**Kick-off: stacked home battery**

Our installers sell solar roofs, and customers want to use their own power at night. We need a floor-standing home battery: battery units stacked under a control unit, connected to the customer's inverter.

**Use**
- Standard tower: at least 9 kWh nominal. The same units must also make towers of 6 kWh or less and of 11 kWh or more, in steps of at most 3 kWh.
- Inverter port: 150 to 600 V DC, 25 A at most. The standard tower must deliver 7 kW until it is empty.
- DC leads are 6 to 16 mm²; data leads have RJ45 plugs.

**Place**
- Standard tower: at most 650 mm wide, 1,400 mm high and 400 mm out from the wall.
- Garages and sheltered outside walls: IP55, -5 to +45 °C. No continuous noise.
- Floors up to 15 mm out of level. The tower must stay up when someone pulls on its top with 350 N.

**Handling**
- Two people carry each unit: 45 kg at most. Any single handhold must bear the whole unit.
- Two people with hand tools, not battery specialists, set up a tower or change a unit within an hour. No finger may reach live metal on a separated unit.
- Units travel assembled and must survive 25 g shocks.

**Safety**
- IEC 62619. A failed controller must not keep a faulty battery connected.

**Business**
- 50,000 standard towers a year.
- Factory cost without cells: 900 euros a tower.

Processes and suppliers are open.

## Design

**From inverter port to cell count**

1. **128 cells in one string.** A lithium iron phosphate cell runs from 2.5 to 3.6 V. To give 7 kW at 25 A when empty, the string needs 280 V, or 112 cells. I take 128: 320 V empty, 409.6 V nominal. At 25 Ah that is 10.24 kWh. Parallel 48 V units lose, because they miss the port's 150 V and would carry 146 A at 7 kW.

2. **Four modules of 32 cells.** A cell weighs 0.78 kg, so a module holds 25 kg of cells and weighs about 38 kg. Three larger modules would hold 43 cells each: 33.5 kg plus the same 13 kg of housing is 46.5 kg, over the limit. One module is 2.56 kWh. Two to five in series span 160 to 576 V, so the main and module fuses are rated 700 V DC and the breaker 600 V.

**A shell that carries the tower**

3. **Extruded sleeves.** Each tier is a 6063 aluminium tube, 298 mm deep, 545 mm long, with 3 mm walls. The section includes screw ports, floor beams and the runners it stands on. A folded box of 1.5 mm steel would weigh 6.8 kg in its bare walls against 4.7 kg, and would need those features welded in.

4. **One cover for both ends of a module.** The cost aim decides this: one die-casting, used eight times a tower, instead of a left and a right one. It holds the hand pocket, the tongue that locates the next tier and the slot for the tongue below. Collars squeeze its foam gasket from 3 to 2 mm. One M4 screw at each end locks a tier to the one below. The head's wiring cover leaves no room for a hand on that end, and without handles the head could slip or trap fingers as it is set down. So two bow grips stand on its roof, screwed into closed rivet nuts with seals. With the whole head on one grip, its 22 x 8 mm bar spans 134 mm: 147 N x 134 / 4 / 235 mm³ = 21 MPa.

**Cells that swell**

5. **Two rows of 16, pressed through foam.** One row of 32 at 23 mm pitch would be 736 mm long, wider than the tower may be. Each 21 mm cell may swell by 3%, which would lengthen a rigid row by 10 mm. Foam cut at 3 mm and fitted at 2 mm takes this up. Its force is estimated at 1.8 kN new and 5.4 kN at end of life. Two stainless bands take it on four strands of 16 x 0.8 mm: 5,400 / 51.2 = 105 MPa.

6. **Aluminium between cells, copper for the bars.** Cell links are 40 x 24 x 1.6 mm with an arch that gives as cells move. In copper, 120 links would weigh 1.6 kg instead of 0.5 kg, so the cost aim favours aluminium. Bolted bars are copper, 12 x 1.5 mm: 25 / 18 = 1.4 A/mm².

**Connecting by lowering a module**

7. **A floating plug under each tier.** Cables joined by hand take time and can be plugged wrongly. Here a plug in the tier's floor meets a socket tower on the tier below. The tongues leave 0.8 mm of play and tolerances another 0.7 mm, while the power contacts' fingers have 0.45 mm of room. A fixed plug could therefore jam. This one floats 1.5 mm each way, and guide pins shift it into line.

8. **Contacts meet in order.** Earth meets about 12 mm before the tier is seated, power 8 mm, signals 5 mm. On lifting, the signal loop opens first and releases the contactors.

9. **Live metal out of reach.** Sockets lie 7.5 mm behind mouths 6.8 mm wide. Live pins have insulating caps and stand in shrouds.

**Switching off without the controller**

10. **Two shut-off channels.** The head holds a 40 A fuse, two contactors, a breaker with shunt trip, and the master board. If cell monitors report a fault or fall silent, a separate latch must cut the coil supply and trip the breaker; its circuit isn't in the model yet. Each module has its own 80 A fuse.

**Heat, floor and wall**

11. **No fan.** Filled silicone pads lead cell heat into the tray and sleeve. The four modules' fronts and backs have 1.0 m². If all 125 W left there at 10 W/m²K, they would run about 12 K above the room.

12. **Welded steel base and wall ties.** Four M10 feet level over 18 mm. Four modules of 38 kg and some 15 kg for head and base make 167 kg, so each foot carries 167 x 9.81 / 4 = 410 N. The base ends, hangers and wall brackets are 3 mm S355.

**How the pieces are made**

- Sleeves: extruded, sawn, milled, tapped, powder coated. Constant section; every opening is cut from outside.
- End covers and cell end plates: die-cast A380, with draft and slides for slots.
- Trays, brackets, base, links and bars: stamped and folded from strip, one thickness each.
- Connector bodies, handles, link carriers, flap and plastic covers: injection moulded, with draft and even walls.
- Contacts: turned from brass or beryllium copper, then plated.
- Gaskets, spacers and insulators: die-cut from adhesive-backed sheet.
- Row bands: bent from stainless strip, closed by spot-welded splices. Stack seals: moulded silicone.
- Bought: cells, fuses, breaker, contactors, relay, converter, button, terminals, glands, breathers, the head's grips, feet and fasteners.

**Order of assembly**

1. Stack cells, foam, insulators and end plates. Press the row, slide on the closed bands, then weld the links.
2. Bolt two rows to a tray over cross members. Add ties, monitor board, bars and fuse.
3. Fit plug and socket, with their cables, into the sleeve. Slide in the tray, screw it from below, connect the free cable ends and close both covers.
4. Build the head's tray, slide it in, fit the plug, close the ends and screw the grips to the roof.
5. Weld and coat the base; add socket, bridge, cover and feet.
6. On site: level the base, stack and lock the tiers, tie the head to the wall, connect the leads.

**Check against the brief**

| Target | Verdict |
|---|---|
| 9 kWh | Met: 10.24 kWh nominal |
| 7 kW until empty | Met by rating: 320 V x 25 A = 8.0 kW; heating to be tested |
| 150 to 600 V | Met: 160 to 576 V for two to five modules |
| 6 to 11 kWh, steps of 3 | Met: 5.12 to 12.8 kWh, steps of 2.56 |
| Width, height | Met: 585 mm, some 610 mm over the bends of the leads at the right; 1,272 mm high over the head's grips with feet run out |
| Out from wall | Met: 346 mm to the button's face, 355 mm with the wall slots fully used |
| 15 mm floor error | Met: 18 mm |
| 45 kg a unit | Met: about 38 kg |
| One handhold bears the unit | To be tested. Modules: about 25 MPa in the handle at 375 N. Head, under 15 kg: about 21 MPa in a grip at 15 x 9.81 = 147 N |
| Finger safety, one-hour work | To be tested |
| IP55, -5 to +45 °C | To be tested. At 45 °C the shell would reach about 57 °C and the cells more: work this out against their data sheet. Charging below 0 °C must be blocked |
| No continuous noise | Met: nothing runs; contactors click when switching |
| 25 g shock | Tray screws: 29 kg x 25 g / 4 = 1.8 kN, 88 MPa in M6; whole module and head to be tested |
| 350 N pull | To be tested. 350 N x 1.27 m = 445 Nm would tip a free tower, whose weight resists with 193 Nm, so the wall anchors must be sized first |
| Lead sizes, RJ45 | Met at the terminals: 16 mm² clamps, and four glands for RJ45 leads. The M16 glands' clamping range must be checked for 6 and 16 mm² |
| IEC 62619, failed controller | To be tested, once the latch is drawn and its single faults are worked through |
| 900 euros | Not costed; the single module cover and aluminium links serve it. Needs a priced parts list |
| 50,000 towers a year | Not shown: dies and lines for 400,000 module covers, and supply of 6.4 million cells, must be planned |

**Trade-offs I accept**

- End plates with 4 mm ribs under the bands would reach about 134 MPa at end of life, close to the casting alloy's yield of about 160 MPa. A cracked plate would let the cells spread and tear their live links, so I allow 160 / 1.5 = 107 MPa. Ribs of 5.5 mm raise the section modulus from 1,030 to 1,430 mm³: 2,700 N x 51.25 mm / 1,430 = 97 MPa. They add some 0.7 kg a tower. The swelling force behind this is an estimate and needs testing; above about 5.9 kN the ribs must grow again.
- Modules come off from the top down. A blown main fuse means changing the whole head.
- Plastic covers bow between their screws, so their gaskets are thick and narrow.
- A power contact's fingers bear an estimated 690 of 1,100 MPa when the pin sits off centre.
- Finished mass may exceed the 167 kg budget by a few percent; first units must be weighed.
- The control chips' limits and pinouts must be checked against their data sheets before boards are ordered.

Please order no casting tools for the end plates until the swelling force has been tested.

design.py (build123d, millimetres) builds the pieces and their assembly, and ends with product, the parts list, where each made piece names the folder of its shop programs. Its other words: bodies: what moves as one, the first standing still; joins: how the copies of a body hold; joints: a tree, each at 0 in the pose drawn; stops: copies that meet at the end of a range; order: each copy with the way it comes from, and how far; show: about six seconds of the product at work; yearly: how many are made in a year; spec: the ratings, loads, sizes and flows of such a product; drives: what moves each axis; tools: tool points with their payload; harnesses: wires and cables with their ends, holds and runs, cut to length. Part 1 of 4:

FILE: design.py
"""Stacked home battery: base, four modules of 32 lithium iron phosphate cells, and a control unit (the head)."""

import math

from build123d import *


SIDES = (-1, 1)
UP, DOWN, LEFT, RIGHT, FRONT, BACK = (0, 0, 1), (0, 0, -1), (-1, 0, 0), (1, 0, 0), (0, -1, 0), (0, 1, 0)
CLEAR = {3: 3.4, 4: 4.5, 5: 5.5, 6: 6.6, 8: 9, 10: 11}  # clearance holes, ISO 273
CLINCH = {4: (5.4, 7.9, 2), 6: (8.7, 11, 4)}  # clinch nuts: shank, body, height
SHEET, SHEET_R = 1.5, 2  # trays, brackets and the base's deck; the inner radius of bends in galvanised sheet

# Tower
WIDTH, DEPTH = 585, 298
MODULE_COUNT = 4
FOOT_H, BASE_H, MODULE_H, HEAD_H = 32, 71, 233, 175
CORNER_R, EDGE_R, RIM_R = 10, 3, 0.3  # upright corners, level edges, the covers' edges at the seams

# Sleeves; heights in a tier count from the underside of its runners
SLEEVE_X = 272.5  # both ends are faced
WALL = 3
GAP = 2  # height of the runners, and so the shadow line between tiers
RUNNER_Y, RUNNER_W = 141, 8
BEAM_Y, BEAM_W, BEAM_Z = 95, 15, 19  # hollow floor beams under the tray
TRAY_SCREWS, TRAY_SINK = [(x, y * BEAM_Y) for x in (-192, 232) for y in SIDES], 11.3  # four M6 from below take the 8 kN of a 28 g shock
PORT_Y, CORNER_PORT_Y, PORT_INSET = 138, 131, 10  # screw ports on the side walls, and on floor and roof
PORT_D, PORT_CORE, PORT_NECK, PORT_TAP = 9.5, 4.2, 4, 14  # tapped M5
EARTH_PORT_Z = 35  # two more ports, for the earth screws; their necks keep the tray from tipping as it slides in
PILOTS = [(y * PORT_Y, 100) for y in SIDES]  # two more, bored for the covers' spigots from the section's middle: a sleeve 1.5 off size is 0.75 off a side
PILOT_D, PILOT_DEPTH, PILOT_PLAY, PILOT_BOSS_D = 6, 6, 0.1, 9.5
BUTTON_X, BUTTON_Z, BUTTON_HOLE = -238.5, 140, 22.3  # 22 mm hole, IEC 60947-5-1
BUTTON_LUGS, BUTTON_LUG_END = [(0, 5.5), (0, -5.5), (5.5, 0), (0, 0), (-5.5, 0)], 37  # ring plus and minus, make, common, break
BREATHER_X, BREATHER_Z, BREATHER_HOLE = -211, 174, 20.3  # gland hole M20

# Die-cast end covers; z points out of the tier, from the rim
SEAM, GASKET_T = 1, 1.5  # the connectors' gaskets as squeezed and as cut
END_SEAM, END_GASKET_T = 2, 3  # the same of a cover's gasket
FRAME_SEAM, FRAME_GASKET_T, FRAME_GASKET_W = 2.5, 4, 4.2  # the same under a plastic cover, and its width: narrow and thick, it stays squeezed between the screws
RIM_W, END_GASKET_W = 4.5, 5.5  # from the outside; the rim backs the gasket also where the sleeve's wall lies 1.5 further in
COVER_T = WIDTH / 2 - SLEEVE_X - END_SEAM
CAST_WALL, CAST_RIB_H, CAST_R, MOULD_R = 2.5, 8, 0.8, 0.6
SCREW_SEAT, SCREW_WELL_D, SCREW_BOSS_D, COLLAR_D, SCREW_SEAL_T = 4, 12.8, 17.5, 10, 1
COVER_HOLE = 7.5  # 7 under the head, so that the screws find ports that are extruded 1.5 off their pitch
TONGUE_W, TONGUE_H, TONGUE_T, TONGUE_INSET = 150, 34, 8.4, 4  # at its root; its full width is in the slot before the connector meets
TONGUE_LEAD, TONGUE_DRAFT, TONGUE_PLAY = 7, 2, 0.8  # the tongues locate the tier and take its side load
TONGUE_Z, SLOT_H = COVER_T - TONGUE_INSET - TONGUE_T / 2, TONGUE_H + 2
TONGUE_CORES, TONGUE_CORE_DEPTH = [(23, 45, 45), (48, 72, 66)], 4.5  # where each begins, and ends at its foot and top
LOCK_Z, LOCK_HEAD, LOCK_HOLE = 14, 8.4, 7.5  # the lock screw seats in its own cover; its tip stands in a hole of the tongue below, with room for the tongue's play and the sleeve's height
LOCK_RIB_W, LOCK_RIB_H, LOCK_FIELD_W = 8, 3, 40  # the rib in the slot that takes its thread, and the tongue's sunk field for that rib
BLIND_TAP = {4: 9, 5: 10}  # depths of the blind threads
BLIND_BOSS, BLIND_FLOOR = {4: 9.5, 5: 10}, 5  # their bosses, and how far these run past the thread
POCKET_W, POCKET_H, POCKET_DEPTH, POCKET_Z = 124, 66, 35, 168  # hand pocket
HANDLE_L, HANDLE_H, HANDLE_T, HANDLE_Z, HANDLE_SCREW_X, HANDLE_SEAT = 168, 20, 12, 186, 74, 4
RECESS_W, RECESS_H, RECESS_DEPTH, RECESS_Z = 180, 104, 28, 91  # breaker recess
RECESS_FLOOR = COVER_T - RECESS_DEPTH
REBATE_W, REBATE_H, REBATE_DEPTH, REBATE_Z = 252, 116, 9, 97  # seat of the wiring cover
REBATE_FLOOR = COVER_T - REBATE_DEPTH
HATCH_W, HATCH_H = 216, 100
HATCH_SCREWS = [(x * 117, y * 42) for x in SIDES for y in SIDES]

# Wiring cover; each dome nut has 7 of room all round for a slotted socket
DISH_WALL, DISH_DEPTH = 3, 27
POWER_GLANDS = [(-50, 22), (-10, 22), (-30, -14)]  # M16: plus, minus, earth; off their terminals, so that 16 mm2 bends at three diameters
DATA_GLANDS = [(x, y * 22) for x in (30, 76) for y in SIDES]  # M20: inverter, network, parallel in and out
GLAND = {16: (19, 23, 5.5, 8, 22, 5), 20: (25, 27, 6.5, 9, 26, 6)}  # spanner, height, hexagon, thread, nut's spanner, nut
MAGNET_AT = (-2, -36)

# Breaker flap; z counts from the floor of the recess
WINDOW_W, WINDOW_H = 46, 54.4  # cover window for modular devices, DIN 43880
FLAP_W, FLAP_H, FLAP_T, FLAP_TOP, FLAP_GAP, FLAP_SEAL_T, FLAP_SEAL_W = 72, 80, 2.5, 21, 1.8, 3, 3
HOOD_W, HOOD_H = 54, 62
PIVOT_X, PIVOT_Z, KNUCKLE_R, KNUCKLE_W, KNUCKLE_PLAY, BLOCK_W = -44, 6, 4, 4, 0.3, 36
HINGE_PIN_D, HINGE_PIN_L, HINGE_KNURL_D, FLAP_BORE = 3, 45, 3.2, 3.3  # the flap turns on the pin's plain ends, the block grips its knurl
BLOCK_SCREWS = [(-56, y * 9) for y in SIDES]
THUMB_X = 44
FLAP_SWING = 137

STACK_X = -232
TOWER_W, TOWER_L, TOWER_R, TOWER_H, BODY_WALL = 26, 120, 6, 27, 2.2
FLANGE_W, FLANGE_L, FLANGE_T, FLANGE_HOLE, FLANGE_SINK = 44, 158, 2.5, 4.3, 7.5
WINDOW_PLAY, PLUG_WINDOW_PLAY, WELL_PLAY = 1.5, 2, 0.5  # round the tower: in its own sleeve, in the sleeve above, and in the plug
PLUG_FLOAT = 1.5  # each way: 0.8 for the tongues' play, 0.7 for spigots, castings, milling and mouldings
PLUG_FLANGE_W, PLUG_FLANGE_L, PLUG_COLLAR_D = 50, 164, 10
FLOAT_SCREWS = [(x * 15, y * 72) for x in SIDES for y in SIDES]
FLOAT_HEAD_D, FLOAT_HEAD_H, SHOULDER_D, SHOULDER_L, FLOAT_THREAD_L, FLOAT_END_PLAY = 12, 1.5, 5, 2, 10, 0.3  # the shoulder seats on the plug's collar, which the gasket holds off the floor
FLOAT_HOLE, FLOAT_SINK, FLOAT_SINK_DEPTH = SHOULDER_D + 2 * PLUG_FLOAT, FLOAT_HEAD_D + 2 * PLUG_FLOAT + 1, WALL + FLOAT_END_PLAY - SHOULDER_L
TROUGH_W, TROUGH_L, TROUGH_Z = 20.5, 59, 3  # the tower's sunk middle, where a chimney stands round each socket
CHIMNEY_D, CHIMNEY_MOUTH, SHROUD_D, SHROUD_BORE = 11.6, 6.8, 16, 12.4  # live metal lies 7.5 behind a chimney's mouth, and behind a cap in a shroud: IPXXB
RETURN_Y, EARTH_Y, SERIES_Y = -20, 0, 20
POWER_SPOTS = [(0, y) for y in (RETURN_Y, EARTH_Y, SERIES_Y)]
LIVE_SPOTS = POWER_SPOTS[::2]
SIGNAL_SPOTS = [(x * 4.5, y * 38) for y in SIDES for x in SIDES]  # data pair in front, interlock pair behind
GUIDE_SPOTS = [(0, y * 50) for y in SIDES]
FLANGE_SCREWS = [(x * 13, y * 70) for x in SIDES for y in SIDES]
PIN_D, FINGER_D, PIN_SEAT_D, PIN_SEAT_L, PIN_COLLAR_D, PIN_COLLAR_H, PIN_TAP = 6, 7.6, 9, 8, 11.5, 4, 9
CAP_D, CAP_L, SPIGOT_D, SPIGOT_L = 5.4, 4.5, 3, 3  # the insulating tip of a power pin, which passes the socket's lips freely
SIGNAL_BORE, SIGNAL_MOUTH_D, SIGNAL_FINGER_D, SIGNAL_SEAT_D, SIGNAL_COLLAR_D, SIGNAL_COLLAR_H = 2, 2.4, 2.8, 3.2, 4.2, 1
FINGER_ROOM, SIGNAL_FLOAT, SIGNAL_END_PLAY = 0.45, 0.25, 0.2  # the power fingers give, and the signal pins float, by more than the 0.22 that guide pins and mouldings leave
SIGNAL_SHANK_D = SIGNAL_SEAT_D - 2 * SIGNAL_FLOAT
CLIP_BORE, CLIP_D, CLIP_T, CLIP_GROOVE = 1.9, 4.5, 0.5, 0.55  # DIN 6799
GUIDE_D, GUIDE_L, GUIDE_KNURL_D = 6, 35, 6.2
GUIDE_NOSE_D, GUIDE_NOSE_L, FUNNEL_D = 1.2, 3, 9.2  # they catch 4 each way, where the window leaves 2.5 and the plug may lie 1.5 aside
SOLDER_D, SOLDER_L, SOLDER_BORE, SOLDER_DEPTH = 2.4, 5, 1.4, 3  # solder cups of the signal contacts
KNURL, FINE_KNURL = 0.06, 0.03  # a seat's oversize as turned; the knurl's crests stand 0.2 a side above it
PINCH, FINE_PINCH = 0.5, 0.05  # a socket's undersize on its pin; a power finger presses with 8 N at 370 MPa, and bears 690 MPa with the pin 0.22 aside
FINGER_BORE, FINGER_TIP_D, CONTACT_SEAT_L, CONTACT_FIT = 6.5, 7.1, 4.5, 0.03  # the contact sleeve, and its press fit on the socket
SIGNAL_D = SIGNAL_BORE + FINE_PINCH
MOUTH_Z, SLIT_L, SLIT_W = 19.5, 16, 0.6  # where the contact sleeves begin, and their slits
FINE_MOUTH_Z, FINE_SLIT_L, FINE_SLIT_W = 25, 14, 1  # the same of the signal sockets; the pin ends 8 from the fingers' root, which press with 1.5 N
FINE_ROOT_Z = FINE_MOUTH_Z - FINE_SLIT_L
GUIDE_TIP, EARTH_TIP, POWER_TIP, SIGNAL_TIP = 2, 5, 10.5, 19  # where the metal begins; they meet in this order, at a lift of 25, 12.5, 8 and 5
CAP_TIP = POWER_TIP - CAP_L
WELL_Z, PLUG_TAIL, PLUG_SIGNAL = 28, 39, 35
CLIP_Z = PLUG_SIGNAL + SIGNAL_END_PLAY
SOCKET_TAIL, SOCKET_CUP, SOCKET_SIGNAL = -15, 0, 7  # the ends of the power and signal sockets, and the shoulder of the latter, from the top face of the sleeve
SEAL_H, SEAL_BACK, SEAL_LIP = 6, 4.5, -0.9  # the stack seal's height, and its back and lip from the tower's outline: the lip is squeezed by 0.6

# Cell row; x along it, the terminals toward -y
CELL_T, CELL_W, CELL_H, CELL_VOLTS = 21, 173, 120, 3.2
POLE_D, POLE_H, POLE_Z = 10, 2, 61.5
POLE_COLLAR_L, POLE_COLLAR_W, POLE_COLLAR_H = 16, 24, 1.2
VENT_L, VENT_W = 26, 10
ROW_CELLS, LINER_T, END_SHEET_T, CAN_MARGIN = 16, 0.5, 1, 5  # the margin keeps plates and bands 6.3 of creepage from the cans
SPACER_T, SPACER_CUT = 2, 3  # compression foam, 100 kPa as fitted: 1.8 kN on the row, and 5.4 kN when each cell has swollen by 3%
PAD_CUT = SPACER_CUT / 2  # half a spacer at each end, so that a cell swells about its own middle
CELL_PITCH = CELL_T + SPACER_T
CELL_XS = [(k - (ROW_CELLS - 1) / 2) * CELL_PITCH for k in range(ROW_CELLS)]
SPACER_XS = [(k - ROW_CELLS / 2) * CELL_PITCH for k in range(ROW_CELLS + 1)]
LINK_SPOTS = [(x, 1 if k % 2 else -1) for k, x in enumerate(SPACER_XS[1:-1])]  # x, and the upper or lower line of poles
ROW_END = SPACER_XS[-1] + END_SHEET_T
ROW_X, ROW_Y, ROW_Z = 20, 62, 115
PLATE_T, PLATE_W, PLATE_H, PLATE_R = 18, CELL_H - 2 * CAN_MARGIN, CELL_W + 2 * (LINER_T + CAN_MARGIN), 8
PLATE_BOSS_H, PLATE_BOSS_Z, PLATE_RIB_H, PLATE_RIB_Z = 21.5, 40, 11, 66
PLATE_FOOT_W, PLATE_FOOT_L, PLATE_FOOT_T, PLATE_BOLT_X, PLATE_BOLT_Y = 50, 30, 4.5, 21, 13
PLATE_BOSSES = [(0, y * PLATE_BOSS_Z) for y in SIDES]
PLATE_HOLES = [(x * PLATE_BOLT_Y, PLATE_BOLT_X) for x in SIDES]
BOLT_SEAT_W, BOLT_SEAT_L, BOLT_SEAT_R = 10, 15, 3
BAND_W, BAND_T, BAND_Y, BAND_GAP, SPLICE_L = 16, 0.8, 40, 1, 50
LINK_L, LINK_W, LINK_T = 40, 24, 1.6
ARCH_W, ARCH_H, SIGHT_HOLE = 10, 2.5, 3
POST_X, POST_D, POST_H = ROW_END + 23.5, 15, 7  # where a row's end link is bolted to a bar
POST_NUT_AF, POST_NUT_H, POST_FLANGE_D, POST_FLANGE_H = 8, 5, 11.8, 1.8  # flange nut M5, DIN 6923: 35 MPa on the link at 3 kN
CARRIER_H, CARRIER_WALL_H, CARRIER_RIB, CHANNEL_Z, CHANNEL_W = 160, 8, 1.2, 33, 16
NODE_SPOTS = [(CELL_XS[0], 1), *[(x + line * CELL_PITCH / 2, line) for x, line in LINK_SPOTS], (CELL_XS[-1], 1)]  # the links' tabs, from plus to minus
SENSE_TAB_W, SENSE_TAB_L, SENSE_TAB_T, SENSE_TAB_HOLE = 3, 20, 0.3, 1.5
SENSE_PAD_Z, SENSE_PAD_W, SENSE_ARCH_W, SENSE_ARCH_H = 37, 4, 8, 3
SENSE_ARM_W, SENSE_SHELF, SENSE_END = CHANNEL_W - 2, ROW_END + 19.5, ROW_END + 33.5  # the sense board's arms; how far the carrier and the board reach along the row
THERMISTOR_LINKS, THERMISTOR_PITCH = (1, 7), 3
THERMISTOR_XS = [LINK_SPOTS[k][0] - CELL_PITCH / 2 for k in THERMISTOR_LINKS]

# Module inside
TRAY_W, TRAY_LEFT, TRAY_RIGHT, TRAY_TOP, TRAY_RIM_Z = DEPTH - 2 * WALL - 4, -204, 252, BEAM_Z + SHEET, BEAM_Z + 10
BED_L, BED_W, BED_R, BED_H, BED_PITCH, GAP_PAD_T = 164, 46, 8, 4, 180, 4  # embossed beds under the rows; the pad is squeezed to 3.5
BED_SPOTS = [(ROW_X + x * BED_PITCH / 2, y * ROW_Y) for x in SIDES for y in SIDES]
MEMBER_T, MEMBER_R, MEMBER_L, MEMBER_H, MEMBER_COLLAR_H = 2.5, 4, 216, 28, 2  # the cross members, from beam to beam under the end plates' feet
MEMBER_START, MEMBER_END, MEMBER_PAD_W = 16, 43, 56  # from the row's end: clear of the bands, and the upright leg; the pads under the feet
SOLE_Z = TRAY_TOP + MEMBER_T
ROW_TIE_W, ROW_TIE_H = 144, 100
BAR_W, BAR_T, BAR_R, BAR_END = 12, 1.5, 2, 8  # copper bars, the radius of their bends and corners, and how far they run past a hole
BAR_Y, BAR_Z = ROW_Y + CELL_H / 2 + POLE_H + LINK_T, ROW_Z + POLE_Z  # outer face of the end links
BRIDGE_X, BRIDGE_DIP = 242, 12
LUG_T, WASHER_NUT_H = 1, 5  # ring lugs of the 6 mm2 wires, and the nuts of the earth studs
BRACKET_X = ROW_X - ROW_END - PLATE_BOSS_H
BRACKET_W, BRACKET_LOW, BRACKET_HIGH = 204, 46, 194
INSULATOR_D, INSULATOR_H = 20, 25
FUSE_PITCH, TAG_T, TAG_END = 64, 1.5, 7
FUSE_X, FUSE_YS, MINUS_Y = BRACKET_X - SHEET - INSULATOR_H, (-FUSE_PITCH, 0), 60
BRACKET_POSTS = [(-y, BAR_Z) for y in (*FUSE_YS, MINUS_Y)]
LUG_ANGLE, LEAD_REACH = 55, 29  # the leads leave the live contacts so far off the tier's length, and rise so far from them
BOARD_T, BOARD_R, BOARD_HOLE, STANDOFF_D, STANDOFF_H = 1.6, 3, 3.2, 4.2, 10
MONITOR_L, MONITOR_W, MONITOR_Z = 190, 106, 105
MONITOR_HOLES = [(x * 89, y * 48) for x in (-1, 0, 1) for y in SIDES]
MONITOR_HEADERS = {  # reference and place on the board, whose x runs to the front
    "BACK": ("J1", -79, 0),
    "FRONT": ("J2", 79, 0),
    "DATA_DOWN": ("J3", 44, -45),
    "DATA_UP": ("J4", 72, 45),
    "LOOP_DOWN": ("J5", -44, -45),
    "LOOP_UP": ("J6", -72, 45),
}
TIE_L, TIE_W, TIE_H = 24, 5, 4  # lanced bridges for cable ties

# Head inside; places on the tray are (x, y)
BREAKER_W, BREAKER_H, BREAKER_D, BREAKER_NOSE, BREAKER_SHOULDER, POLE_PITCH = 53.4, 85, 68, 45, 44, 17.8  # DIN 43880
LEVER_AT, LEVER_THROW, AUXILIARY_PITCH = BREAKER_D - 4, 60, 9
RAIL_L, RAIL_H, RAIL_HOLE = 80, 7.5, 25  # DIN rail 35 x 7.5, IEC 60715
RAIL_X = -203  # face of the breaker's rail
STAND_W, STAND_T, STAND_FOOT, STAND_TOP = 48, 3, 40, 134
STAND_SCREWS = [(-170, y * 14) for y in SIDES]
STOP_W, TERMINAL_W, TERMINAL_H = 9.5, 12.2, 55.5
LINE_X, LINE_Y = -137, 75  # first insulator of the plus and minus lines
LINE_Z = TRAY_TOP + INSULATOR_H
EAR_T = 2.5  # fixing ears of the bought units, and the foot of the hinge block
CONTACTOR_X, CONTACTOR_H, CONTACTOR_POLE, CONTACTOR_EAR = -5, 48, 11, 28
RELAY_AT, RELAY_EAR = (-8, 0), 22
RESISTOR_AT, RESISTOR_EAR = (-95, 0), (20, 13)
CONVERTER_AT, CONVERTER_EAR = (98, -72), 51
REED_AT, REED_EARS = (250, MAGNET_AT[0] - 10), [(-9, y * 8) for y in SIDES]  # the magnet faces one end of the reed
REED_POST_D, REED_POST_H = 7.1, 30
REED_Z = BEAM_Z + REED_POST_H
MASTER_L, MASTER_W, MASTER_AT = 116, 150, (96, 48)
MASTER_HOLES = [(x * 52, y * 69) for x in SIDES for y in (-1, 0, 1)]
PANEL_X, PANEL_W, PANEL_TOP, PANEL_FOOT = 185, 250, 156, 22
PANEL_SCREWS = [(172, y) for y in (-112, 0, 112)]
TERMINAL_Y, TERMINAL_Z = -80, 82
EARTH_STUD_AT = (-28, 125)  # y, z; stud M5 for the installer's lug
EARTH_TIE_AT = (-100, EARTH_STUD_AT[1])
GROMMETS, GROMMET_HOLE = [(y, 38) for y in (-110, 48)], 20  # y, z
INTERFACE_L, INTERFACE_W, INTERFACE_AT = 112, 80, (48, 100)  # y, z
INTERFACE_HOLES = [(x * 50, y * 34) for x in SIDES for y in SIDES]
JACK_SPOTS = [(x - INTERFACE_AT[0], y + REBATE_Z - INTERFACE_AT[1]) for x, y in DATA_GLANDS]  # an RJ45 socket behind each gland
JACK_PEGS = [(x + side * 5.7, y + 2.4) for x, y in JACK_SPOTS for side in SIDES]
FRONT_TIES, BACK_TIES, CROSS_TIES = [(x, -122) for x in (-160, -70, 20, 110)], [(x, 122) for x in (-160, -40)], [(26, 36), (-44, 0)]
LANE_XS, LANE_Y = (-8, -50, -140), 36  # ties of the thin wires: those at string voltage in front, those at 12 V behind
SIGNAL_TIES = [(x, y * LANE_Y) for x in LANE_XS for y in SIDES]
STAND_TIE_ZS, STAND_TIE_L, STAND_TIE_H = (44, 125), 30, 5
INLINE_X, INLINE_Y, INLINE_Z = -200, 64, 28  # where the plug's pairs meet the tray's loom
SHUNT_BLOCK_X, SHUNT_BLOCK_H, SHUNT_TAP_ANGLE = 16, 10, 45
TAP_FUSE_D, TAP_FUSE_START, TAP_FUSE_END = 8, 9, 45  # its body, from the hole in its tag
RELAY_H, RELAY_TAB_X, RELAY_TAB_Y = 32, 9, 8
CONTACTOR_W, CONVERTER_L, CONVERTER_W = 36, 89, 63.5

# Wall restraint
HANGER_Z, HANGER_W, HANGER_T, HANGER_STEP = 130, 30, 3, 8
HANGER_XS, HANGER_END, HANGER_BOLT_Y = (176, 194), 250, 25
RIVET_NUT_HEAD, RIVET_NUT_D, RIVET_NUT_THREAD = 1, 7, (-5.5, -13)  # the thread begins behind the neck that is upset
HANGER_Y = DEPTH / 2 + RIVET_NUT_HEAD
WALL_Y, ANCHOR_X = 44, 22  # from the hanger's pad to the wall; from the bracket's corner to the M8 anchor

# Grips on the head's roof; they stand on the heads of their rivet nuts
GRIP_X, GRIP_PITCH, GRIP_SPAN, GRIP_RISE, GRIP_W, GRIP_T = 150, 160, 126, 35, 22, 8  # span and rise are the room for a hand
GRIP_BOLTS = [(x * GRIP_X, y * GRIP_PITCH / 2) for x in SIDES for y in SIDES]

# Base
BASE_END_T, BASE_SEAM_X, BASE_FLANGE_X = 3, SLEEVE_X + END_SEAM / 2, 244
BASE_TAB_W, BASE_TAB_H = 24, 28  # spot welded to the deck's front and back
SOCKET_PLATE_T, DECK_HOLE = WALL, 8
BASE_TONGUE_X = WIDTH / 2 - TONGUE_INSET - LOCK_RIB_H
TONGUE_FOOT, TONGUE_PILOT = 18, 4  # the holes locate the tongue in its die and in the welding jig
CUP_W, CUP_L, CUP_H, CUP_X, CUP_STUDS = 78, 168, 33, 12, [(0, y * 94) for y in SIDES]  # cover of the base bridge
STRAP_L = 36  # from the earth socket to the base's stud
FOOT_X, FOOT_Y, FOOT_D, FOOT_PAD_H = 262.5, 118, 46, 15


# ---------------------------------------------------------------- Sketches and features that pieces share


def level(z):
    return Plane.XY.offset(z)


def under(z):
    """The plane at height z that looks down; x is kept, y is turned round."""
    return Plane((0, 0, z), x_dir=RIGHT, z_dir=DOWN)


def rounds(d, *spots):
    with BuildSketch(mode=Mode.PRIVATE) as sketch:
        with Locations(*spots or [(0, 0)]):
            Circle(d / 2)
    return sketch.sketch


def pads(w, h, r, *spots):
    with BuildSketch(mode=Mode.PRIVATE) as sketch:
        with Locations(*spots or [(0, 0)]):
            RectangleRounded(w, h, r) if r else Rectangle(w, h)
    return sketch.sketch


def slot(length, d, at=(0, 0), angle=0):
    with BuildSketch(mode=Mode.PRIVATE) as sketch:
        with Locations(at):
            SlotOverall(length, d, rotation=angle)
    return sketch.sketch


def hexagon(across_flats):
    with BuildSketch(mode=Mode.PRIVATE) as sketch:
        RegularPolygon(across_flats / 2, 6, major_radius=False)
    return sketch.sketch


def outline(*corners):
    """A polygon through (x, y), or (x, y, radius) where the corner is round."""
    if sum(a[0] * b[1] - b[0] * a[1] for a, b in zip(corners, (*corners[1:], corners[0]))) < 0:
        corners = corners[::-1]
    with BuildSketch(mode=Mode.PRIVATE) as sketch:
        Polygon(*[corner[:2] for corner in corners], align=None)
        for x, y, radius in (corner for corner in corners if len(corner) == 3):
            fillet(sketch.vertices().sort_by_distance((x, y, 0))[0], radius)
    return sketch.sketch


def folded(t, r, *path):
    """The section of a sheet of thickness t, bent with inner radius r. The path is one face of it, with the metal on its left."""
    points = [Vector(*point) for point in path]
    ways = [(b - a).normalized() for a, b in zip(points, points[1:])]
    near, far = [], []
    for point, before, after in zip(points, [ways[0], *ways], [*ways, ways[-1]]):
        mitre = Vector(-before.Y - after.Y, before.X + after.X) * (t / (1 + before.dot(after)))
        turn = before.cross(after).Z
        radii = [(), ()] if abs(turn) < 1e-9 else [(r + t,), (r,)] if turn > 0 else [(r,), (r + t,)]
        near.append((point.X, point.Y, *radii[0]))
        far.append((point.X + mitre.X, point.Y + mitre.Y, *radii[1]))
    return outline(*near, *far[::-1])


def boss(plane, sketch, height, draft=0, tip=0, mode=Mode.ADD):
    """Extrudes the sketch from the plane, narrowing by the draft angle, with a radius round its tip."""
    with BuildPart(mode=Mode.PRIVATE) as feature:
        extrude(sketch, amount=height, taper=draft)
        if tip:
            fillet(feature.edges().group_by(Axis.Z, tol_digits=3)[-1], tip)
    add(plane.location * feature.part, mode=mode)


def pocket(plane, sketch, depth, draft=0, tip=0):
    boss(plane, sketch, depth, draft, tip, Mode.SUBTRACT)


def across(plane, sketch, width, mode=Mode.ADD):
    """Extrudes the sketch evenly to both sides of the plane."""
    boss(plane.offset(-width / 2), sketch, width, mode=mode)


def pierce(plane, sketch):
    across(plane, sketch, 2 * WIDTH, Mode.SUBTRACT)


def trim(plane, sketch):
    across(plane, sketch, 2 * WIDTH, Mode.INTERSECT)


def turned(*profile, spots=((0, 0),), mode=Mode.ADD):
    """Revolves a profile of (diameter, z), or (diameter, z, radius), about an upright axis at each spot."""
    with BuildPart(mode=Mode.PRIVATE) as feature:
        revolve(Plane.XZ * outline(*[(d / 2, *rest) for d, *rest in profile]), Axis.Z)
    add([Pos(*spot) * feature.part for spot in spots], mode=mode)


def countersink(plane, d, head, depth, *spots):
    """Holes with a 90 degree countersink, into the face that the plane lies on."""
    with BuildPart(mode=Mode.PRIVATE) as tool:
        turned((0, 0), (head, 0), (d, (d - head) / 2), (d, -depth), (0, -depth), spots=spots)
    add(plane.location * tool.part, mode=Mode.SUBTRACT)


def tie_bridges(plane, t, *spots, length=TIE_L, rise=TIE_H):
    """Bridges for cable ties, lanced along the plane's x out of a sheet of thickness t whose far face is the plane."""
    half = (length - t * math.tan(math.pi / 8)) / 2
    crest = half - rise
    with BuildPart(mode=Mode.PRIVATE) as bridge:
        across(Plane.XZ, folded(t, 0.5, (-half - 2, 0), (-half, 0), (-crest, rise), (crest, rise), (half, 0), (half + 2, 0)), TIE_W)
    pocket(plane, pads(2 * half + 3, TIE_W, 0, *spots), t)
    add([plane.location * Pos(*spot) * bridge.part for spot in spots])


def round_corners(sheet, t, r):
    """Rounds the corners of a sheet's outline: the sharp edges that run through its thickness."""

    def sharp(edge):
        normals = [face.normal_at(edge @ 0.5) for face in sheet.faces() if edge in face.edges()]
        return normals[0].dot(normals[-1]) < 0.9

    fillet([edge for edge in sheet.edges() if abs(edge.length - t) < 0.001 and sharp(edge)], r)


def inside_corners(casting):
    """The sharp hollow edges where ribs, bosses and walls meet, without the rings at seats and in holes."""
    sides = {}
    for face in casting.faces():
        for edge in face.edges():
            sides.setdefault(edge, []).append(face.normal_at(edge @ 0.5))
    return [edge for edge, normals in sides.items() if not edge.is_closed and normals[0].cross(normals[-1]).dot(edge % 0.5) < -0.4]


def boss_roots(moulding, *heights):
    """The rings where round bosses stand on walls at these heights."""
    return [edge for edge in moulding.edges() if edge.is_closed and any(abs(edge.center().Z - z) < 0.01 for z in heights)]


def flat_piece(sketch, thickness):
    with BuildPart() as piece:
        extrude(sketch, amount=thickness)
    return piece.part


def frame_gasket(w, h, r, width, thickness):
    """A gasket of even width round an opening w by h with corners of radius r."""
    return flat_piece(pads(w + 2 * width, h + 2 * width, r + width) - pads(w, h, r), thickness)


# ---------------------------------------------------------------- Sleeves


def cover_screws(height):
    """(y, z) of a tier's cover screws: the corners, and the middle of the head's top or of a module's sides."""
    corners = [(y * CORNER_PORT_Y, z) for z in (GAP + PORT_INSET, height - PORT_INSET) for y in SIDES]
    return corners + ([(0, height - PORT_INSET)] if height == HEAD_H else [(y * PORT_Y, (height + GAP) / 2) for y in SIDES])


def screw_ports(height):
    return cover_screws(height) + [(y * PORT_Y, EARTH_PORT_Z) for y in SIDES]


def nearest_wall(height, y, z):
    """How far a screw port lies from the outside of its wall, and the angle of the way in from there."""
    return min((z - GAP, 90), (height - z, -90), (DEPTH / 2 - y, 180), (DEPTH / 2 + y, 0))


def tier_outline(height, inset, r):
    return pads(DEPTH - 2 * inset, height - GAP - 2 * inset, r, (0, (height + GAP) / 2))


def sleeve_section(height):
    """The extrusion, in (y, z): a tube with runners, floor beams, and ports for screws and spigots that are open over 60 degrees."""
    beams = [(y * BEAM_Y, (BEAM_Z + GAP) / 2) for y in SIDES]
    with BuildSketch(mode=Mode.PRIVATE) as section:
        add(tier_outline(height, 0, EDGE_R))
        add(tier_outline(height, WALL, 1), mode=Mode.SUBTRACT)
        add(pads(RUNNER_W, 2 * GAP, 0.5, *[(y * RUNNER_Y, GAP) for y in SIDES]))
        add(pads(BEAM_W, BEAM_Z - GAP, 1, *beams) - pads(BEAM_W - 2 * WALL, BEAM_Z - GAP - 2 * WALL, 1, *beams))
        for y, z in screw_ports(height) + PILOTS:
            reach, facing = nearest_wall(height, y, z)
            port = rounds(PORT_D) + pads(reach - 1, PORT_NECK, 0, ((1 - reach) / 2, 0)) - rounds(PORT_CORE)
            spread = PORT_D * math.tan(math.radians(30))
            add(Location((y, z), facing) * (port - outline((0, 0), (PORT_D, -spread), (PORT_D, spread))))
    return section.sketch


def sleeve_tube(height):
    """The faced length, with its ports tapped M5 or bored at both ends, and the seats of the floating plug and the tray screws in its floor."""
    across(Plane.YZ, sleeve_section(height), 2 * SLEEVE_X)
    for holes, depth in ((rounds(5, *screw_ports(height)), PORT_TAP), (rounds(PILOT_D, *PILOTS), PILOT_DEPTH)):
        for x in (-SLEEVE_X, SLEEVE_X - depth):
            pocket(Plane.YZ.offset(x), holes, depth)
    floor = Plane((STACK_X, 0, GAP), x_dir=RIGHT, z_dir=UP)
    pocket(floor, connector_window(PLUG_WINDOW_PLAY) + rounds(FLOAT_HOLE, *FLOAT_SCREWS), WALL)
    pocket(floor, rounds(FLOAT_SINK, *FLOAT_SCREWS), FLOAT_SINK_DEPTH)
    countersink(under(GAP), CLEAR[6], TRAY_SINK, BEAM_Z - GAP, *TRAY_SCREWS)


def connector_window(margin=WINDOW_PLAY):
    return pads(TOWER_W + 2 * margin, TOWER_L + 2 * margin, TOWER_R + margin)


def connector_seat(face, thickness):
    pocket(face.offset(-thickness), connector_window(), thickness)
    countersink(face, FLANGE_HOLE, FLANGE_SINK, thickness, *FLANGE_SCREWS)


def make_module_sleeve():
    with BuildPart() as sleeve:
        sleeve_tube(MODULE_H)
        connector_seat(Plane((STACK_X, 0, MODULE_H), x_dir=RIGHT, z_dir=UP), WALL)
        pocket(Plane.XZ.offset(-DEPTH / 2), rounds(BREATHER_HOLE, (BREATHER_X, BREATHER_Z)), WALL)
    return sleeve.part


def make_head_sleeve():
    with BuildPart() as sleeve:
        sleeve_tube(HEAD_H)
        pocket(Plane.XZ.offset(DEPTH / 2 - WALL), rounds(BUTTON_HOLE, (BUTTON_X, BUTTON_Z)), WALL)
        pocket(Plane.XZ.offset(-DEPTH / 2), rounds(RIVET_NUT_D, *[(side * x, HANGER_Z) for side in SIDES for x in HANGER_XS]), WALL)
        pocket(level(HEAD_H - WALL), rounds(RIVET_NUT_D, *GRIP_BOLTS), WALL)
    return sleeve.part


# ---------------------------------------------------------------- End covers: x across the tier, y up, z outward


def tongue_outline(root, foot):
    """The tongue that stands on a tier's top edge at height root; its chamfered corners lead the next tier on."""
    half, top = TONGUE_W / 2, root + TONGUE_H
    shoulder = half - (TONGUE_H - TONGUE_LEAD) * math.tan(math.radians(TONGUE_DRAFT))
    flank = [(half, root - foot), (half, root + GAP), (shoulder, top - TONGUE_LEAD, 4), (shoulder - TONGUE_LEAD, top, 4)]
    return outline(*flank, *[(-x, *rest) for x, *rest in reversed(flank)])


def tongue_face(side, height):
    """(y, z) on the back (-1) or front (1) of a module's tongue, so far above its root."""
    return MODULE_H + height, TONGUE_Z + side * (TONGUE_T / 2 - height * math.tan(math.radians(TONGUE_DRAFT)))


def tongue_cores():
    """Pockets in a tongue's front, as seen from there: two each side, of which the outer follows the slope."""
    low, high = -MODULE_H - 1, WALL - MODULE_H - TONGUE_H
    with BuildSketch(mode=Mode.PRIVATE) as cores:
        for side in SIDES:
            for start, foot, top in TONGUE_CORES:
                add(outline(*[(side * x, y, 2) for x, y in ((start, low), (foot, low), (top, high), (start, high))]))
    return cores.sketch


def tongue_slot():
    """The sizes of the pocket in a cover's underside that takes the tongue below."""
    return Plane((0, 0, TONGUE_Z), x_dir=RIGHT, z_dir=BACK), pads(TONGUE_W + 2 * TONGUE_PLAY, TONGUE_T + 2 * TONGUE_PLAY, 0), SLOT_H, TONGUE_DRAFT, 1


def leaning(root, play=0):
    """The plane of the front of a tongue that stands at height root, or of the slot's wall before it; it looks into the tier."""
    return Plane((0, root, TONGUE_Z + TONGUE_T / 2 + play), x_dir=RIGHT, z_dir=(0, -math.tan(math.radians(TONGUE_DRAFT)), -1))


def lock_rib():
    """The rib that runs down the slot's wall to the lock screw; it widens upward, so that the slide draws."""
    half, low, high = LOCK_RIB_W / 2, LOCK_RIB_W / 2 - LOCK_Z, -SLOT_H - 1
    return outline((-half, low, half - 0.5), (half, low, half - 0.5), (half + 0.3, high), (-half - 0.3, high))


def cover_block(height, inset, depth, draft, corner_r, edge_r, mode, rim_r=0):
    with BuildPart(mode=Mode.PRIVATE) as block:
        extrude(tier_outline(height, inset, 0), amount=depth, taper=draft)
        fillet(block.edges().group_by(Axis.Z, tol_digits=3)[-1].filter_by(Axis.Y), corner_r)
        fillet([edge for edge in block.edges() if edge.center().Z > 1 and edge.bounding_box().size.Y < 10], edge_r)
        if rim_r:
            fillet(block.faces().sort_by(Axis.Z)[0].edges(), rim_r)
    add(block.part, mode=mode)


def cover_shell(cover, height, rib_xs, rib_ys):
    """What all end covers have: a tray, ribbed or plain, sunk screw bosses with stop collars, two spigots that locate it on the sleeve, and the slot underneath that takes a tongue and its lock screw."""
    screws, inside = cover_screws(height), COVER_T - CAST_WALL
    mirrored = [(x, -y) for x, y in screws]
    cover_block(height, 0, COVER_T, 1.2, CORNER_R, EDGE_R, Mode.ADD)
    cover_block(height, RIM_W, inside, 2.5, CORNER_R - RIM_W, 1, Mode.SUBTRACT)
    if rib_xs:
        boss(under(inside), pads(CAST_WALL, height - GAP - WALL, 0, *[(x, -(height + GAP) / 2) for x in rib_xs]), CAST_RIB_H, 3)
        boss(under(inside), pads(DEPTH - 2 * CORNER_R, CAST_WALL, 0, *[(0, -y) for y in rib_ys]), CAST_RIB_H, 3)
    for d, spots in ((SCREW_BOSS_D, screws), (PILOT_BOSS_D, PILOTS)):
        for x, y in spots:  # a boss runs out into its wall
            reach, facing = nearest_wall(height, x, y)
            boss(under(inside), Location((x, -y), -facing) * slot(d + reach, d, (-reach / 2, 0)), inside, 2.4)
    cover_block(height, 0, COVER_T, 1.2, CORNER_R, EDGE_R, Mode.INTERSECT, RIM_R)
    boss(under(0), rounds(COLLAR_D, *mirrored), END_SEAM, 5)
    root = PILOT_D - 2 * PILOT_PLAY + 2 * END_SEAM * math.tan(math.radians(2.5))  # the play is that at the sleeve's face
    boss(under(0), rounds(root, *[(x, -y) for x, y in PILOTS]), END_SEAM + PILOT_DEPTH - 1, 2.5, 1)
    fillet(boss_roots(cover, 0), 0.5)
    pocket(under(COVER_T), rounds(SCREW_WELL_D, *mirrored), COVER_T - SCREW_SEAT, 2.5, 0.5)
    pocket(level(-END_SEAM), rounds(COVER_HOLE, *screws), SCREW_SEAT + END_SEAM, 2.5)
    boss(under(inside), pads(TONGUE_W + 2 * (WALL + TONGUE_PLAY), SLOT_H, 0, (0, -SLOT_H / 2 - WALL)), TONGUE_INSET + TONGUE_T + TONGUE_PLAY, 2.5)
    pocket(*tongue_slot())
    boss(leaning(0, TONGUE_PLAY).offset(-1), lock_rib(), LOCK_RIB_H + 1, tip=CAST_R)
    countersink(level(COVER_T), 4, LOCK_HEAD, COVER_T - TONGUE_Z, (0, LOCK_Z))  # tapped M4


def dish(w, h, r, y, depth):
    """A sunk field in a cover's face, as the wall round it and the hollow inside; each is a boss's or pocket's sizes."""
    wall = (under(COVER_T - 1), pads(w + 2 * CAST_WALL, h + 2 * CAST_WALL, r + CAST_WALL, (0, -y)), depth + CAST_WALL - 1, 2, 1 + CAST_WALL)
    return wall, (under(COVER_T), pads(w, h, r, (0, -y)), depth, 2, 1)


def blind_bosses(z, size, spots):
    """Bosses behind a face at height z, long enough to stay shut when they are tapped."""
    boss(under(z), rounds(BLIND_BOSS[size], *spots), BLIND_TAP[size] + BLIND_FLOOR, 2.4, 1)


def make_module_cover():
    hand_wall, hand = dish(POCKET_W, POCKET_H, 8, POCKET_Z, POCKET_DEPTH)
    seat_wall, seat = dish(HANDLE_L + 3, HANDLE_H + 3, 5.5, HANDLE_Z, HANDLE_T)
    screws = [(x * HANDLE_SCREW_X, -HANDLE_Z) for x in SIDES]
    back, front = (tongue_face(side, 0)[1] for side in SIDES)
    lock_face = tongue_face(1, LOCK_Z - LOCK_HOLE)[1] - LOCK_RIB_H
    with BuildPart() as cover:
        cover_shell(cover, MODULE_H, (-100, -34, 34, 100), (70, (MODULE_H + GAP) / 2))
        with BuildPart():
            boss(level(back - 1), tongue_outline(MODULE_H, 1.5), TONGUE_T + 2, 2)
            trim(Plane.YZ, outline(*[tongue_face(side, side * k * (TONGUE_H + 1)) for side in SIDES for k in SIDES]))
            pocket(under(front), tongue_cores(), TONGUE_CORE_DEPTH, 5, 1)
            pocket(leaning(MODULE_H), pads(LOCK_FIELD_W, 2 * TONGUE_H, 2, (0, -TONGUE_H - 0.5)), LOCK_RIB_H, 6, 1)
            pocket(under(lock_face), rounds(LOCK_HOLE + 0.2, (0, -MODULE_H - LOCK_Z)), TONGUE_T, 2.5)
        boss(*hand_wall)
        boss(*seat_wall)
        blind_bosses(COVER_T - HANDLE_T, 5, screws)
        pocket(*hand)
        pocket(*seat)
        corners = [edge for edge in inside_corners(cover) if edge.center().Y < MODULE_H - 1 or edge.center().Z < back + 1]
        fillet(corners + boss_roots(cover, COVER_T - HANDLE_T - CAST_WALL), CAST_R)
        pocket(under(COVER_T - HANDLE_T), rounds(5, *screws), BLIND_TAP[5])
    return cover.part


def make_breaker_end():
    wall, hollow = dish(RECESS_W, RECESS_H, 4, RECESS_Z, RECESS_DEPTH)
    threads = [(x, -y - RECESS_Z) for x, y in [*BLOCK_SCREWS, (THUMB_X, 0)]]
    with BuildPart() as cover:
        cover_shell(cover, HEAD_H, (-110, 110), (RECESS_Z,))
        boss(*wall)
        blind_bosses(RECESS_FLOOR, 4, threads)
        pocket(*hollow)
        fillet(inside_corners(cover) + boss_roots(cover, RECESS_FLOOR - CAST_WALL), CAST_R)
        pocket(under(RECESS_FLOOR), pads(WINDOW_W, WINDOW_H, 1, (0, -RECESS_Z)), CAST_WALL)
        pocket(under(RECESS_FLOOR), rounds(4, *threads), BLIND_TAP[4])
    return cover.part


def make_wiring_end():
    wall, hollow = dish(REBATE_W, REBATE_H, 8, REBATE_Z, REBATE_DEPTH)
    threads = [(x, -y - REBATE_Z) for x, y in HATCH_SCREWS]
    with BuildPart() as cover:
        cover_shell(cover, HEAD_H, (), ())
        boss(*wall)
        blind_bosses(REBATE_FLOOR, 4, threads)
        pocket(*hollow)
        fillet(inside_corners(cover) + boss_roots(cover, REBATE_FLOOR - CAST_WALL), CAST_R)
        pierce(Plane.XY, pads(HATCH_W, HATCH_H, 8, (0, REBATE_Z)))
        pocket(under(REBATE_FLOOR), rounds(4, *threads), BLIND_TAP[4])
    return cover.part


def cover_gasket(height):
    screws = cover_screws(height)
    frame = tier_outline(height, RIM_R, EDGE_R) - tier_outline(height, END_GASKET_W, 1)
    return flat_piece(frame + rounds(COLLAR_D + 6.8, *screws) - rounds(COLLAR_D + 0.3, *screws), END_GASKET_T)


def make_module_gasket():
    return cover_gasket(MODULE_H)


def make_head_gasket():
    return cover_gasket(HEAD_H)


def make_handle():
    """A grip bar across the top of the hand pocket, cored from behind."""
    screws = [(x * HANDLE_SCREW_X, 0) for x in SIDES]
    with BuildPart() as handle:
        boss(Plane.XY, pads(HANDLE_L, HANDLE_H, 4), HANDLE_T, 1, 2.5)
        pocket(Plane.XY, pads(20.6, HANDLE_H - 6, 1.5, *[(22 * (k - 2.5), 0) for k in range(6)]), HANDLE_T - 3, 1, MOULD_R)
        pocket(under(HANDLE_T), pads(13.5, 13.5, 2, *screws), HANDLE_T - HANDLE_SEAT, 1)
        pierce(Plane.XY, rounds(CLEAR[5], *screws))
    return handle.part


def make_wiring_cover():
    """A dish that keeps the glands inside the tower's outline; z = 0 is the underside of its flange."""
    with BuildPart() as cover:
        boss(Plane.XY, pads(REBATE_W - 2, REBATE_H - 2, 7), DISH_WALL, 1, 1)
        boss(under(0), pads(HATCH_W - 2, HATCH_H - 2, 8), DISH_DEPTH, 1.5, 4)
        boss(under(0), rounds(7.5, *HATCH_SCREWS), FRAME_SEAM, 3)
        boss(under(-DISH_DEPTH), rounds(14, (MAGNET_AT[0], -MAGNET_AT[1])), 3, 1)
        fillet(inside_corners(cover) + boss_roots(cover, 0, -DISH_DEPTH), CAST_R)
        pocket(under(DISH_WALL), pads(HATCH_W - 2 - 2 * DISH_WALL, HATCH_H - 2 - 2 * DISH_WALL, 5), DISH_DEPTH, 1.5, 1.5)
        pocket(level(-DISH_DEPTH - 3), rounds(10.1, MAGNET_AT), 3)
        pierce(Plane.XY, rounds(CLEAR[4], *HATCH_SCREWS))
        pierce(Plane.XY, rounds(16.3, *POWER_GLANDS))  # gland hole M16
        pierce(Plane.XY, rounds(20.3, *DATA_GLANDS))  # gland hole M20
    return cover.part


def make_wiring_gasket():
    return frame_gasket(HATCH_W, HATCH_H, 8, FRAME_GASKET_W, FRAME_GASKET_T)


def knuckles(base, span, *brace):
    """Two eyes round the flap's pivot, span wide over both, that stand on height base; the brace's corners (x, z) widen their section."""
    section = rounds(2 * KNUCKLE_R, (PIVOT_X, PIVOT_Z))
    foot = KNUCKLE_R + (PIVOT_Z - base) * math.tan(math.radians(2))
    section += outline((PIVOT_X - foot, base), (PIVOT_X + foot, base), (PIVOT_X + KNUCKLE_R, PIVOT_Z), (PIVOT_X - KNUCKLE_R, PIVOT_Z))
    with BuildPart(mode=Mode.PRIVATE) as eyes:
        boss(level(base), pads(FLAP_W, KNUCKLE_W, 0, *[(PIVOT_X, side * (span - KNUCKLE_W) / 2) for side in SIDES]), FLAP_TOP, 1)
        trim(Plane.XZ, section + outline(*brace) if brace else section)
    add(eyes.part)

def make_breaker_flap():
    """A clear hood over the breaker's lever, with two knuckles and an ear whose boss sets the seal's squeeze."""
    face, root = FLAP_GAP + FLAP_T, 6 - FLAP_W / 2
    with BuildPart() as flap:
        boss(level(FLAP_GAP), pads(FLAP_W, FLAP_H, 5) + slot(28, 16, (THUMB_X - 6, 0)), FLAP_T)
        boss(level(face), pads(HOOD_W, HOOD_H, 5), FLAP_TOP - face, 2, 3)
        pocket(level(FLAP_GAP), pads(HOOD_W - 4, HOOD_H - 4, 3), FLAP_TOP - FLAP_GAP - 2, 2, 1)
        fillet(flap.faces().sort_by(Axis.Z)[0].inner_wires()[0].edges(), 2)
        boss(under(FLAP_GAP), rounds(9, (THUMB_X, 0)), FLAP_GAP, 2)
        knuckles(FLAP_GAP, BLOCK_W + 2 * (KNUCKLE_W + KNUCKLE_PLAY), (PIVOT_X, FLAP_GAP), (root, FLAP_GAP), (root, face), (PIVOT_X, PIVOT_Z + KNUCKLE_R))
        fillet(inside_corners(flap) + boss_roots(flap, FLAP_GAP), MOULD_R)
        pierce(Plane.XZ, rounds(FLAP_BORE, (PIVOT_X, PIVOT_Z)))
        pierce(Plane.XY, rounds(CLEAR[4], (THUMB_X, 0)))
    return flap.part


def make_hinge_block():
    with BuildPart() as block:
        boss(Plane.XY, pads(23, BLOCK_W, 0, (PIVOT_X - 6.5, 0)), EAR_T)
        fillet(block.edges().filter_by(Axis.Z).group_by(Axis.X)[0], 3)
        knuckles(EAR_T, BLOCK_W)
        pierce(Plane.XZ, rounds(HINGE_PIN_D, (PIVOT_X, PIVOT_Z)))
        pierce(Plane.XY, rounds(CLEAR[4], *BLOCK_SCREWS))
    return block.part


def make_flap_seal():
    return frame_gasket(HOOD_W, HOOD_H, 5, FLAP_SEAL_W, FLAP_SEAL_T)


# ---------------------------------------------------------------- Stack connector


def connector_flange(face, width, length, collar_d, collar_h, screws):
    """The flange behind a sleeve's wall; the plane is its gasket face and looks into the tier."""
    boss(face, pads(width, length, 6), FLANGE_T, 1)
    boss(face, rounds(8.4, *screws), 12, 1)
    boss(face.reverse(), rounds(collar_d, *screws), collar_h, 3)
    pocket(face.offset(-SEAM), rounds(3.3, *screws), 11.2, 0.5, MOULD_R)  # blind pilots for tapping screws


def make_socket_body():
    """The tower on top of a module or of the base; z = 0 is the sleeve's top face."""
    face, roof, floor = -WALL - SEAM, TOWER_H - BODY_WALL, TROUGH_Z - BODY_WALL
    seat, cup_hole = SOCKET_TAIL + PIN_COLLAR_H, SOLDER_D + 0.1
    chimney = [(FINGER_D + 2 * FINGER_ROOM, MOUTH_Z + 0.5), (CHIMNEY_MOUTH - 0.2, MOUTH_Z + 0.5), (CHIMNEY_MOUTH, TOWER_H - 0.5), (CHIMNEY_MOUTH + 1, TOWER_H), (0, TOWER_H)]
    with BuildPart() as body:
        connector_flange(under(face), FLANGE_W, FLANGE_L, 7, SEAM, FLANGE_SCREWS)
        boss(level(face), connector_window(0), TOWER_H - face, 1, 1.2)
        with BuildPart(mode=Mode.SUBTRACT):
            boss(level(face - FLANGE_T), connector_window(-BODY_WALL), roof - face + FLANGE_T, 1)
            pocket(level(floor), pads(2 * TOWER_W, TROUGH_L + 2 * BODY_WALL - 1, 0), TOWER_H, -1)
        pocket(under(TOWER_H), pads(TROUGH_W, TROUGH_L, 2), TOWER_H - TROUGH_Z, 1, MOULD_R)
        boss(level(TROUGH_Z), rounds(CHIMNEY_D, *POWER_SPOTS), TOWER_H - TROUGH_Z, 0.5, MOULD_R)
        boss(under(floor), rounds(PIN_SEAT_D + 4.2, *POWER_SPOTS), floor - seat, 0.5)
        boss(under(roof), rounds(SIGNAL_COLLAR_D + 3, *SIGNAL_SPOTS), roof - SOCKET_CUP - SOLDER_L, 0.5)
        boss(under(roof), rounds(10, *GUIDE_SPOTS), roof + 1.5, 0.5)
        fillet(inside_corners(body) + boss_roots(body, roof, floor, TROUGH_Z, face, face - FLANGE_T), MOULD_R)
        turned((0, seat), (PIN_SEAT_D + 0.6, seat), (PIN_SEAT_D, seat + 1.5), (PIN_SEAT_D, seat + PIN_SEAT_L), *chimney, spots=POWER_SPOTS, mode=Mode.SUBTRACT)
        turned((0, SOCKET_SIGNAL), (SIGNAL_COLLAR_D, SOCKET_SIGNAL), (SIGNAL_COLLAR_D, FINE_ROOT_Z), (SIGNAL_COLLAR_D + 0.3, TOWER_H), (0, TOWER_H), spots=SIGNAL_SPOTS, mode=Mode.SUBTRACT)
        pierce(Plane.XY, rounds(cup_hole, *SIGNAL_SPOTS))
        turned((0, 0.5), (6.15, 0.5, MOULD_R), (6.6, TOWER_H - 1.2), (FUNNEL_D, TOWER_H), (0, TOWER_H), spots=GUIDE_SPOTS, mode=Mode.SUBTRACT)
    return body.part


def make_plug_body():
    """The well in the underside of a module or of the head, at its height in the tier, with a rebate for the seal and a shroud round each live pin.

    It floats on four shoulder screws, so that its guide pins move the plug, not the tier.
    """
    face, roof, seat = GAP + WALL + SEAM, WELL_Z + BODY_WALL, PLUG_TAIL - PIN_COLLAR_H
    with BuildPart() as body:
        connector_flange(level(face), PLUG_FLANGE_W, PLUG_FLANGE_L, PLUG_COLLAR_D, SEAM - FLOAT_END_PLAY, FLOAT_SCREWS)
        boss(level(face), connector_window(SEAL_BACK + BODY_WALL), SEAL_H - SEAM + BODY_WALL, 1, 1.5)
        boss(level(face), connector_window(WELL_PLAY + BODY_WALL), roof - face, 1, 3)
        boss(level(roof), rounds(PIN_SEAT_D + 4.2, *POWER_SPOTS), seat - roof, 1)
        boss(level(roof), rounds(SIGNAL_SEAT_D + 3.4, *SIGNAL_SPOTS), PLUG_SIGNAL - roof, 1)
        boss(level(roof), rounds(10, *GUIDE_SPOTS), GUIDE_TIP + GUIDE_L + 2 - roof, 1, 1)
        fillet(inside_corners(body) + boss_roots(body, roof, face, face + FLANGE_T), MOULD_R)
        pocket(level(face), connector_window(SEAL_BACK), SEAL_H - SEAM, 1, MOULD_R)
        pocket(level(face), connector_window(WELL_PLAY), WELL_Z - face, 1, 1)
        boss(under(WELL_Z), rounds(SHROUD_D, *LIVE_SPOTS), WELL_Z - CAP_TIP, 0.5, MOULD_R)
        fillet(boss_roots(body, WELL_Z), MOULD_R)
        pocket(level(CAP_TIP), rounds(SHROUD_BORE, *LIVE_SPOTS), WELL_Z - CAP_TIP, 0.5, MOULD_R)
        turned((0, WELL_Z), (PIN_SEAT_D, WELL_Z), (PIN_SEAT_D, seat - 1), (PIN_SEAT_D + 0.6, seat), (0, seat), spots=POWER_SPOTS, mode=Mode.SUBTRACT)
        pierce(Plane.XY, rounds(SIGNAL_SEAT_D, *SIGNAL_SPOTS))
        pocket(level(WELL_Z), rounds(SIGNAL_COLLAR_D + 2 * SIGNAL_FLOAT + 0.2, *SIGNAL_SPOTS), SIGNAL_COLLAR_H)
        pocket(level(GUIDE_TIP), rounds(GUIDE_D, *GUIDE_SPOTS), GUIDE_L)
    return body.part


def power_tail(tail, toward):
    """A power contact's profile from its knurled seat to its tapped end."""
    seat = tail - toward * PIN_COLLAR_H
    return [(PIN_SEAT_D + KNURL, seat), (PIN_COLLAR_D, seat), (PIN_COLLAR_D, tail - toward * 0.3), (PIN_COLLAR_D - 0.6, tail)]


PIN_SHANK = [(PIN_D, WELL_Z), (PIN_SEAT_D - 1, WELL_Z), (PIN_SEAT_D + KNURL, WELL_Z + 1), *power_tail(PLUG_TAIL, 1)]
EARTH_PIN_PROFILE = [(PIN_D, EARTH_TIP, 2), *PIN_SHANK]
POWER_PIN_PROFILE = [(SPIGOT_D + KNURL, POWER_TIP - SPIGOT_L, 0.3), (SPIGOT_D + KNURL, POWER_TIP), (CAP_D, POWER_TIP), (PIN_D, POWER_TIP + 1), *PIN_SHANK]
SIGNAL_PIN_NOSE = [(SIGNAL_D, SIGNAL_TIP, 0.9), (SIGNAL_D, FINE_MOUTH_Z + 1), (SIGNAL_SHANK_D, FINE_MOUTH_Z + 2), (SIGNAL_SHANK_D, WELL_Z), (SIGNAL_COLLAR_D, WELL_Z)]
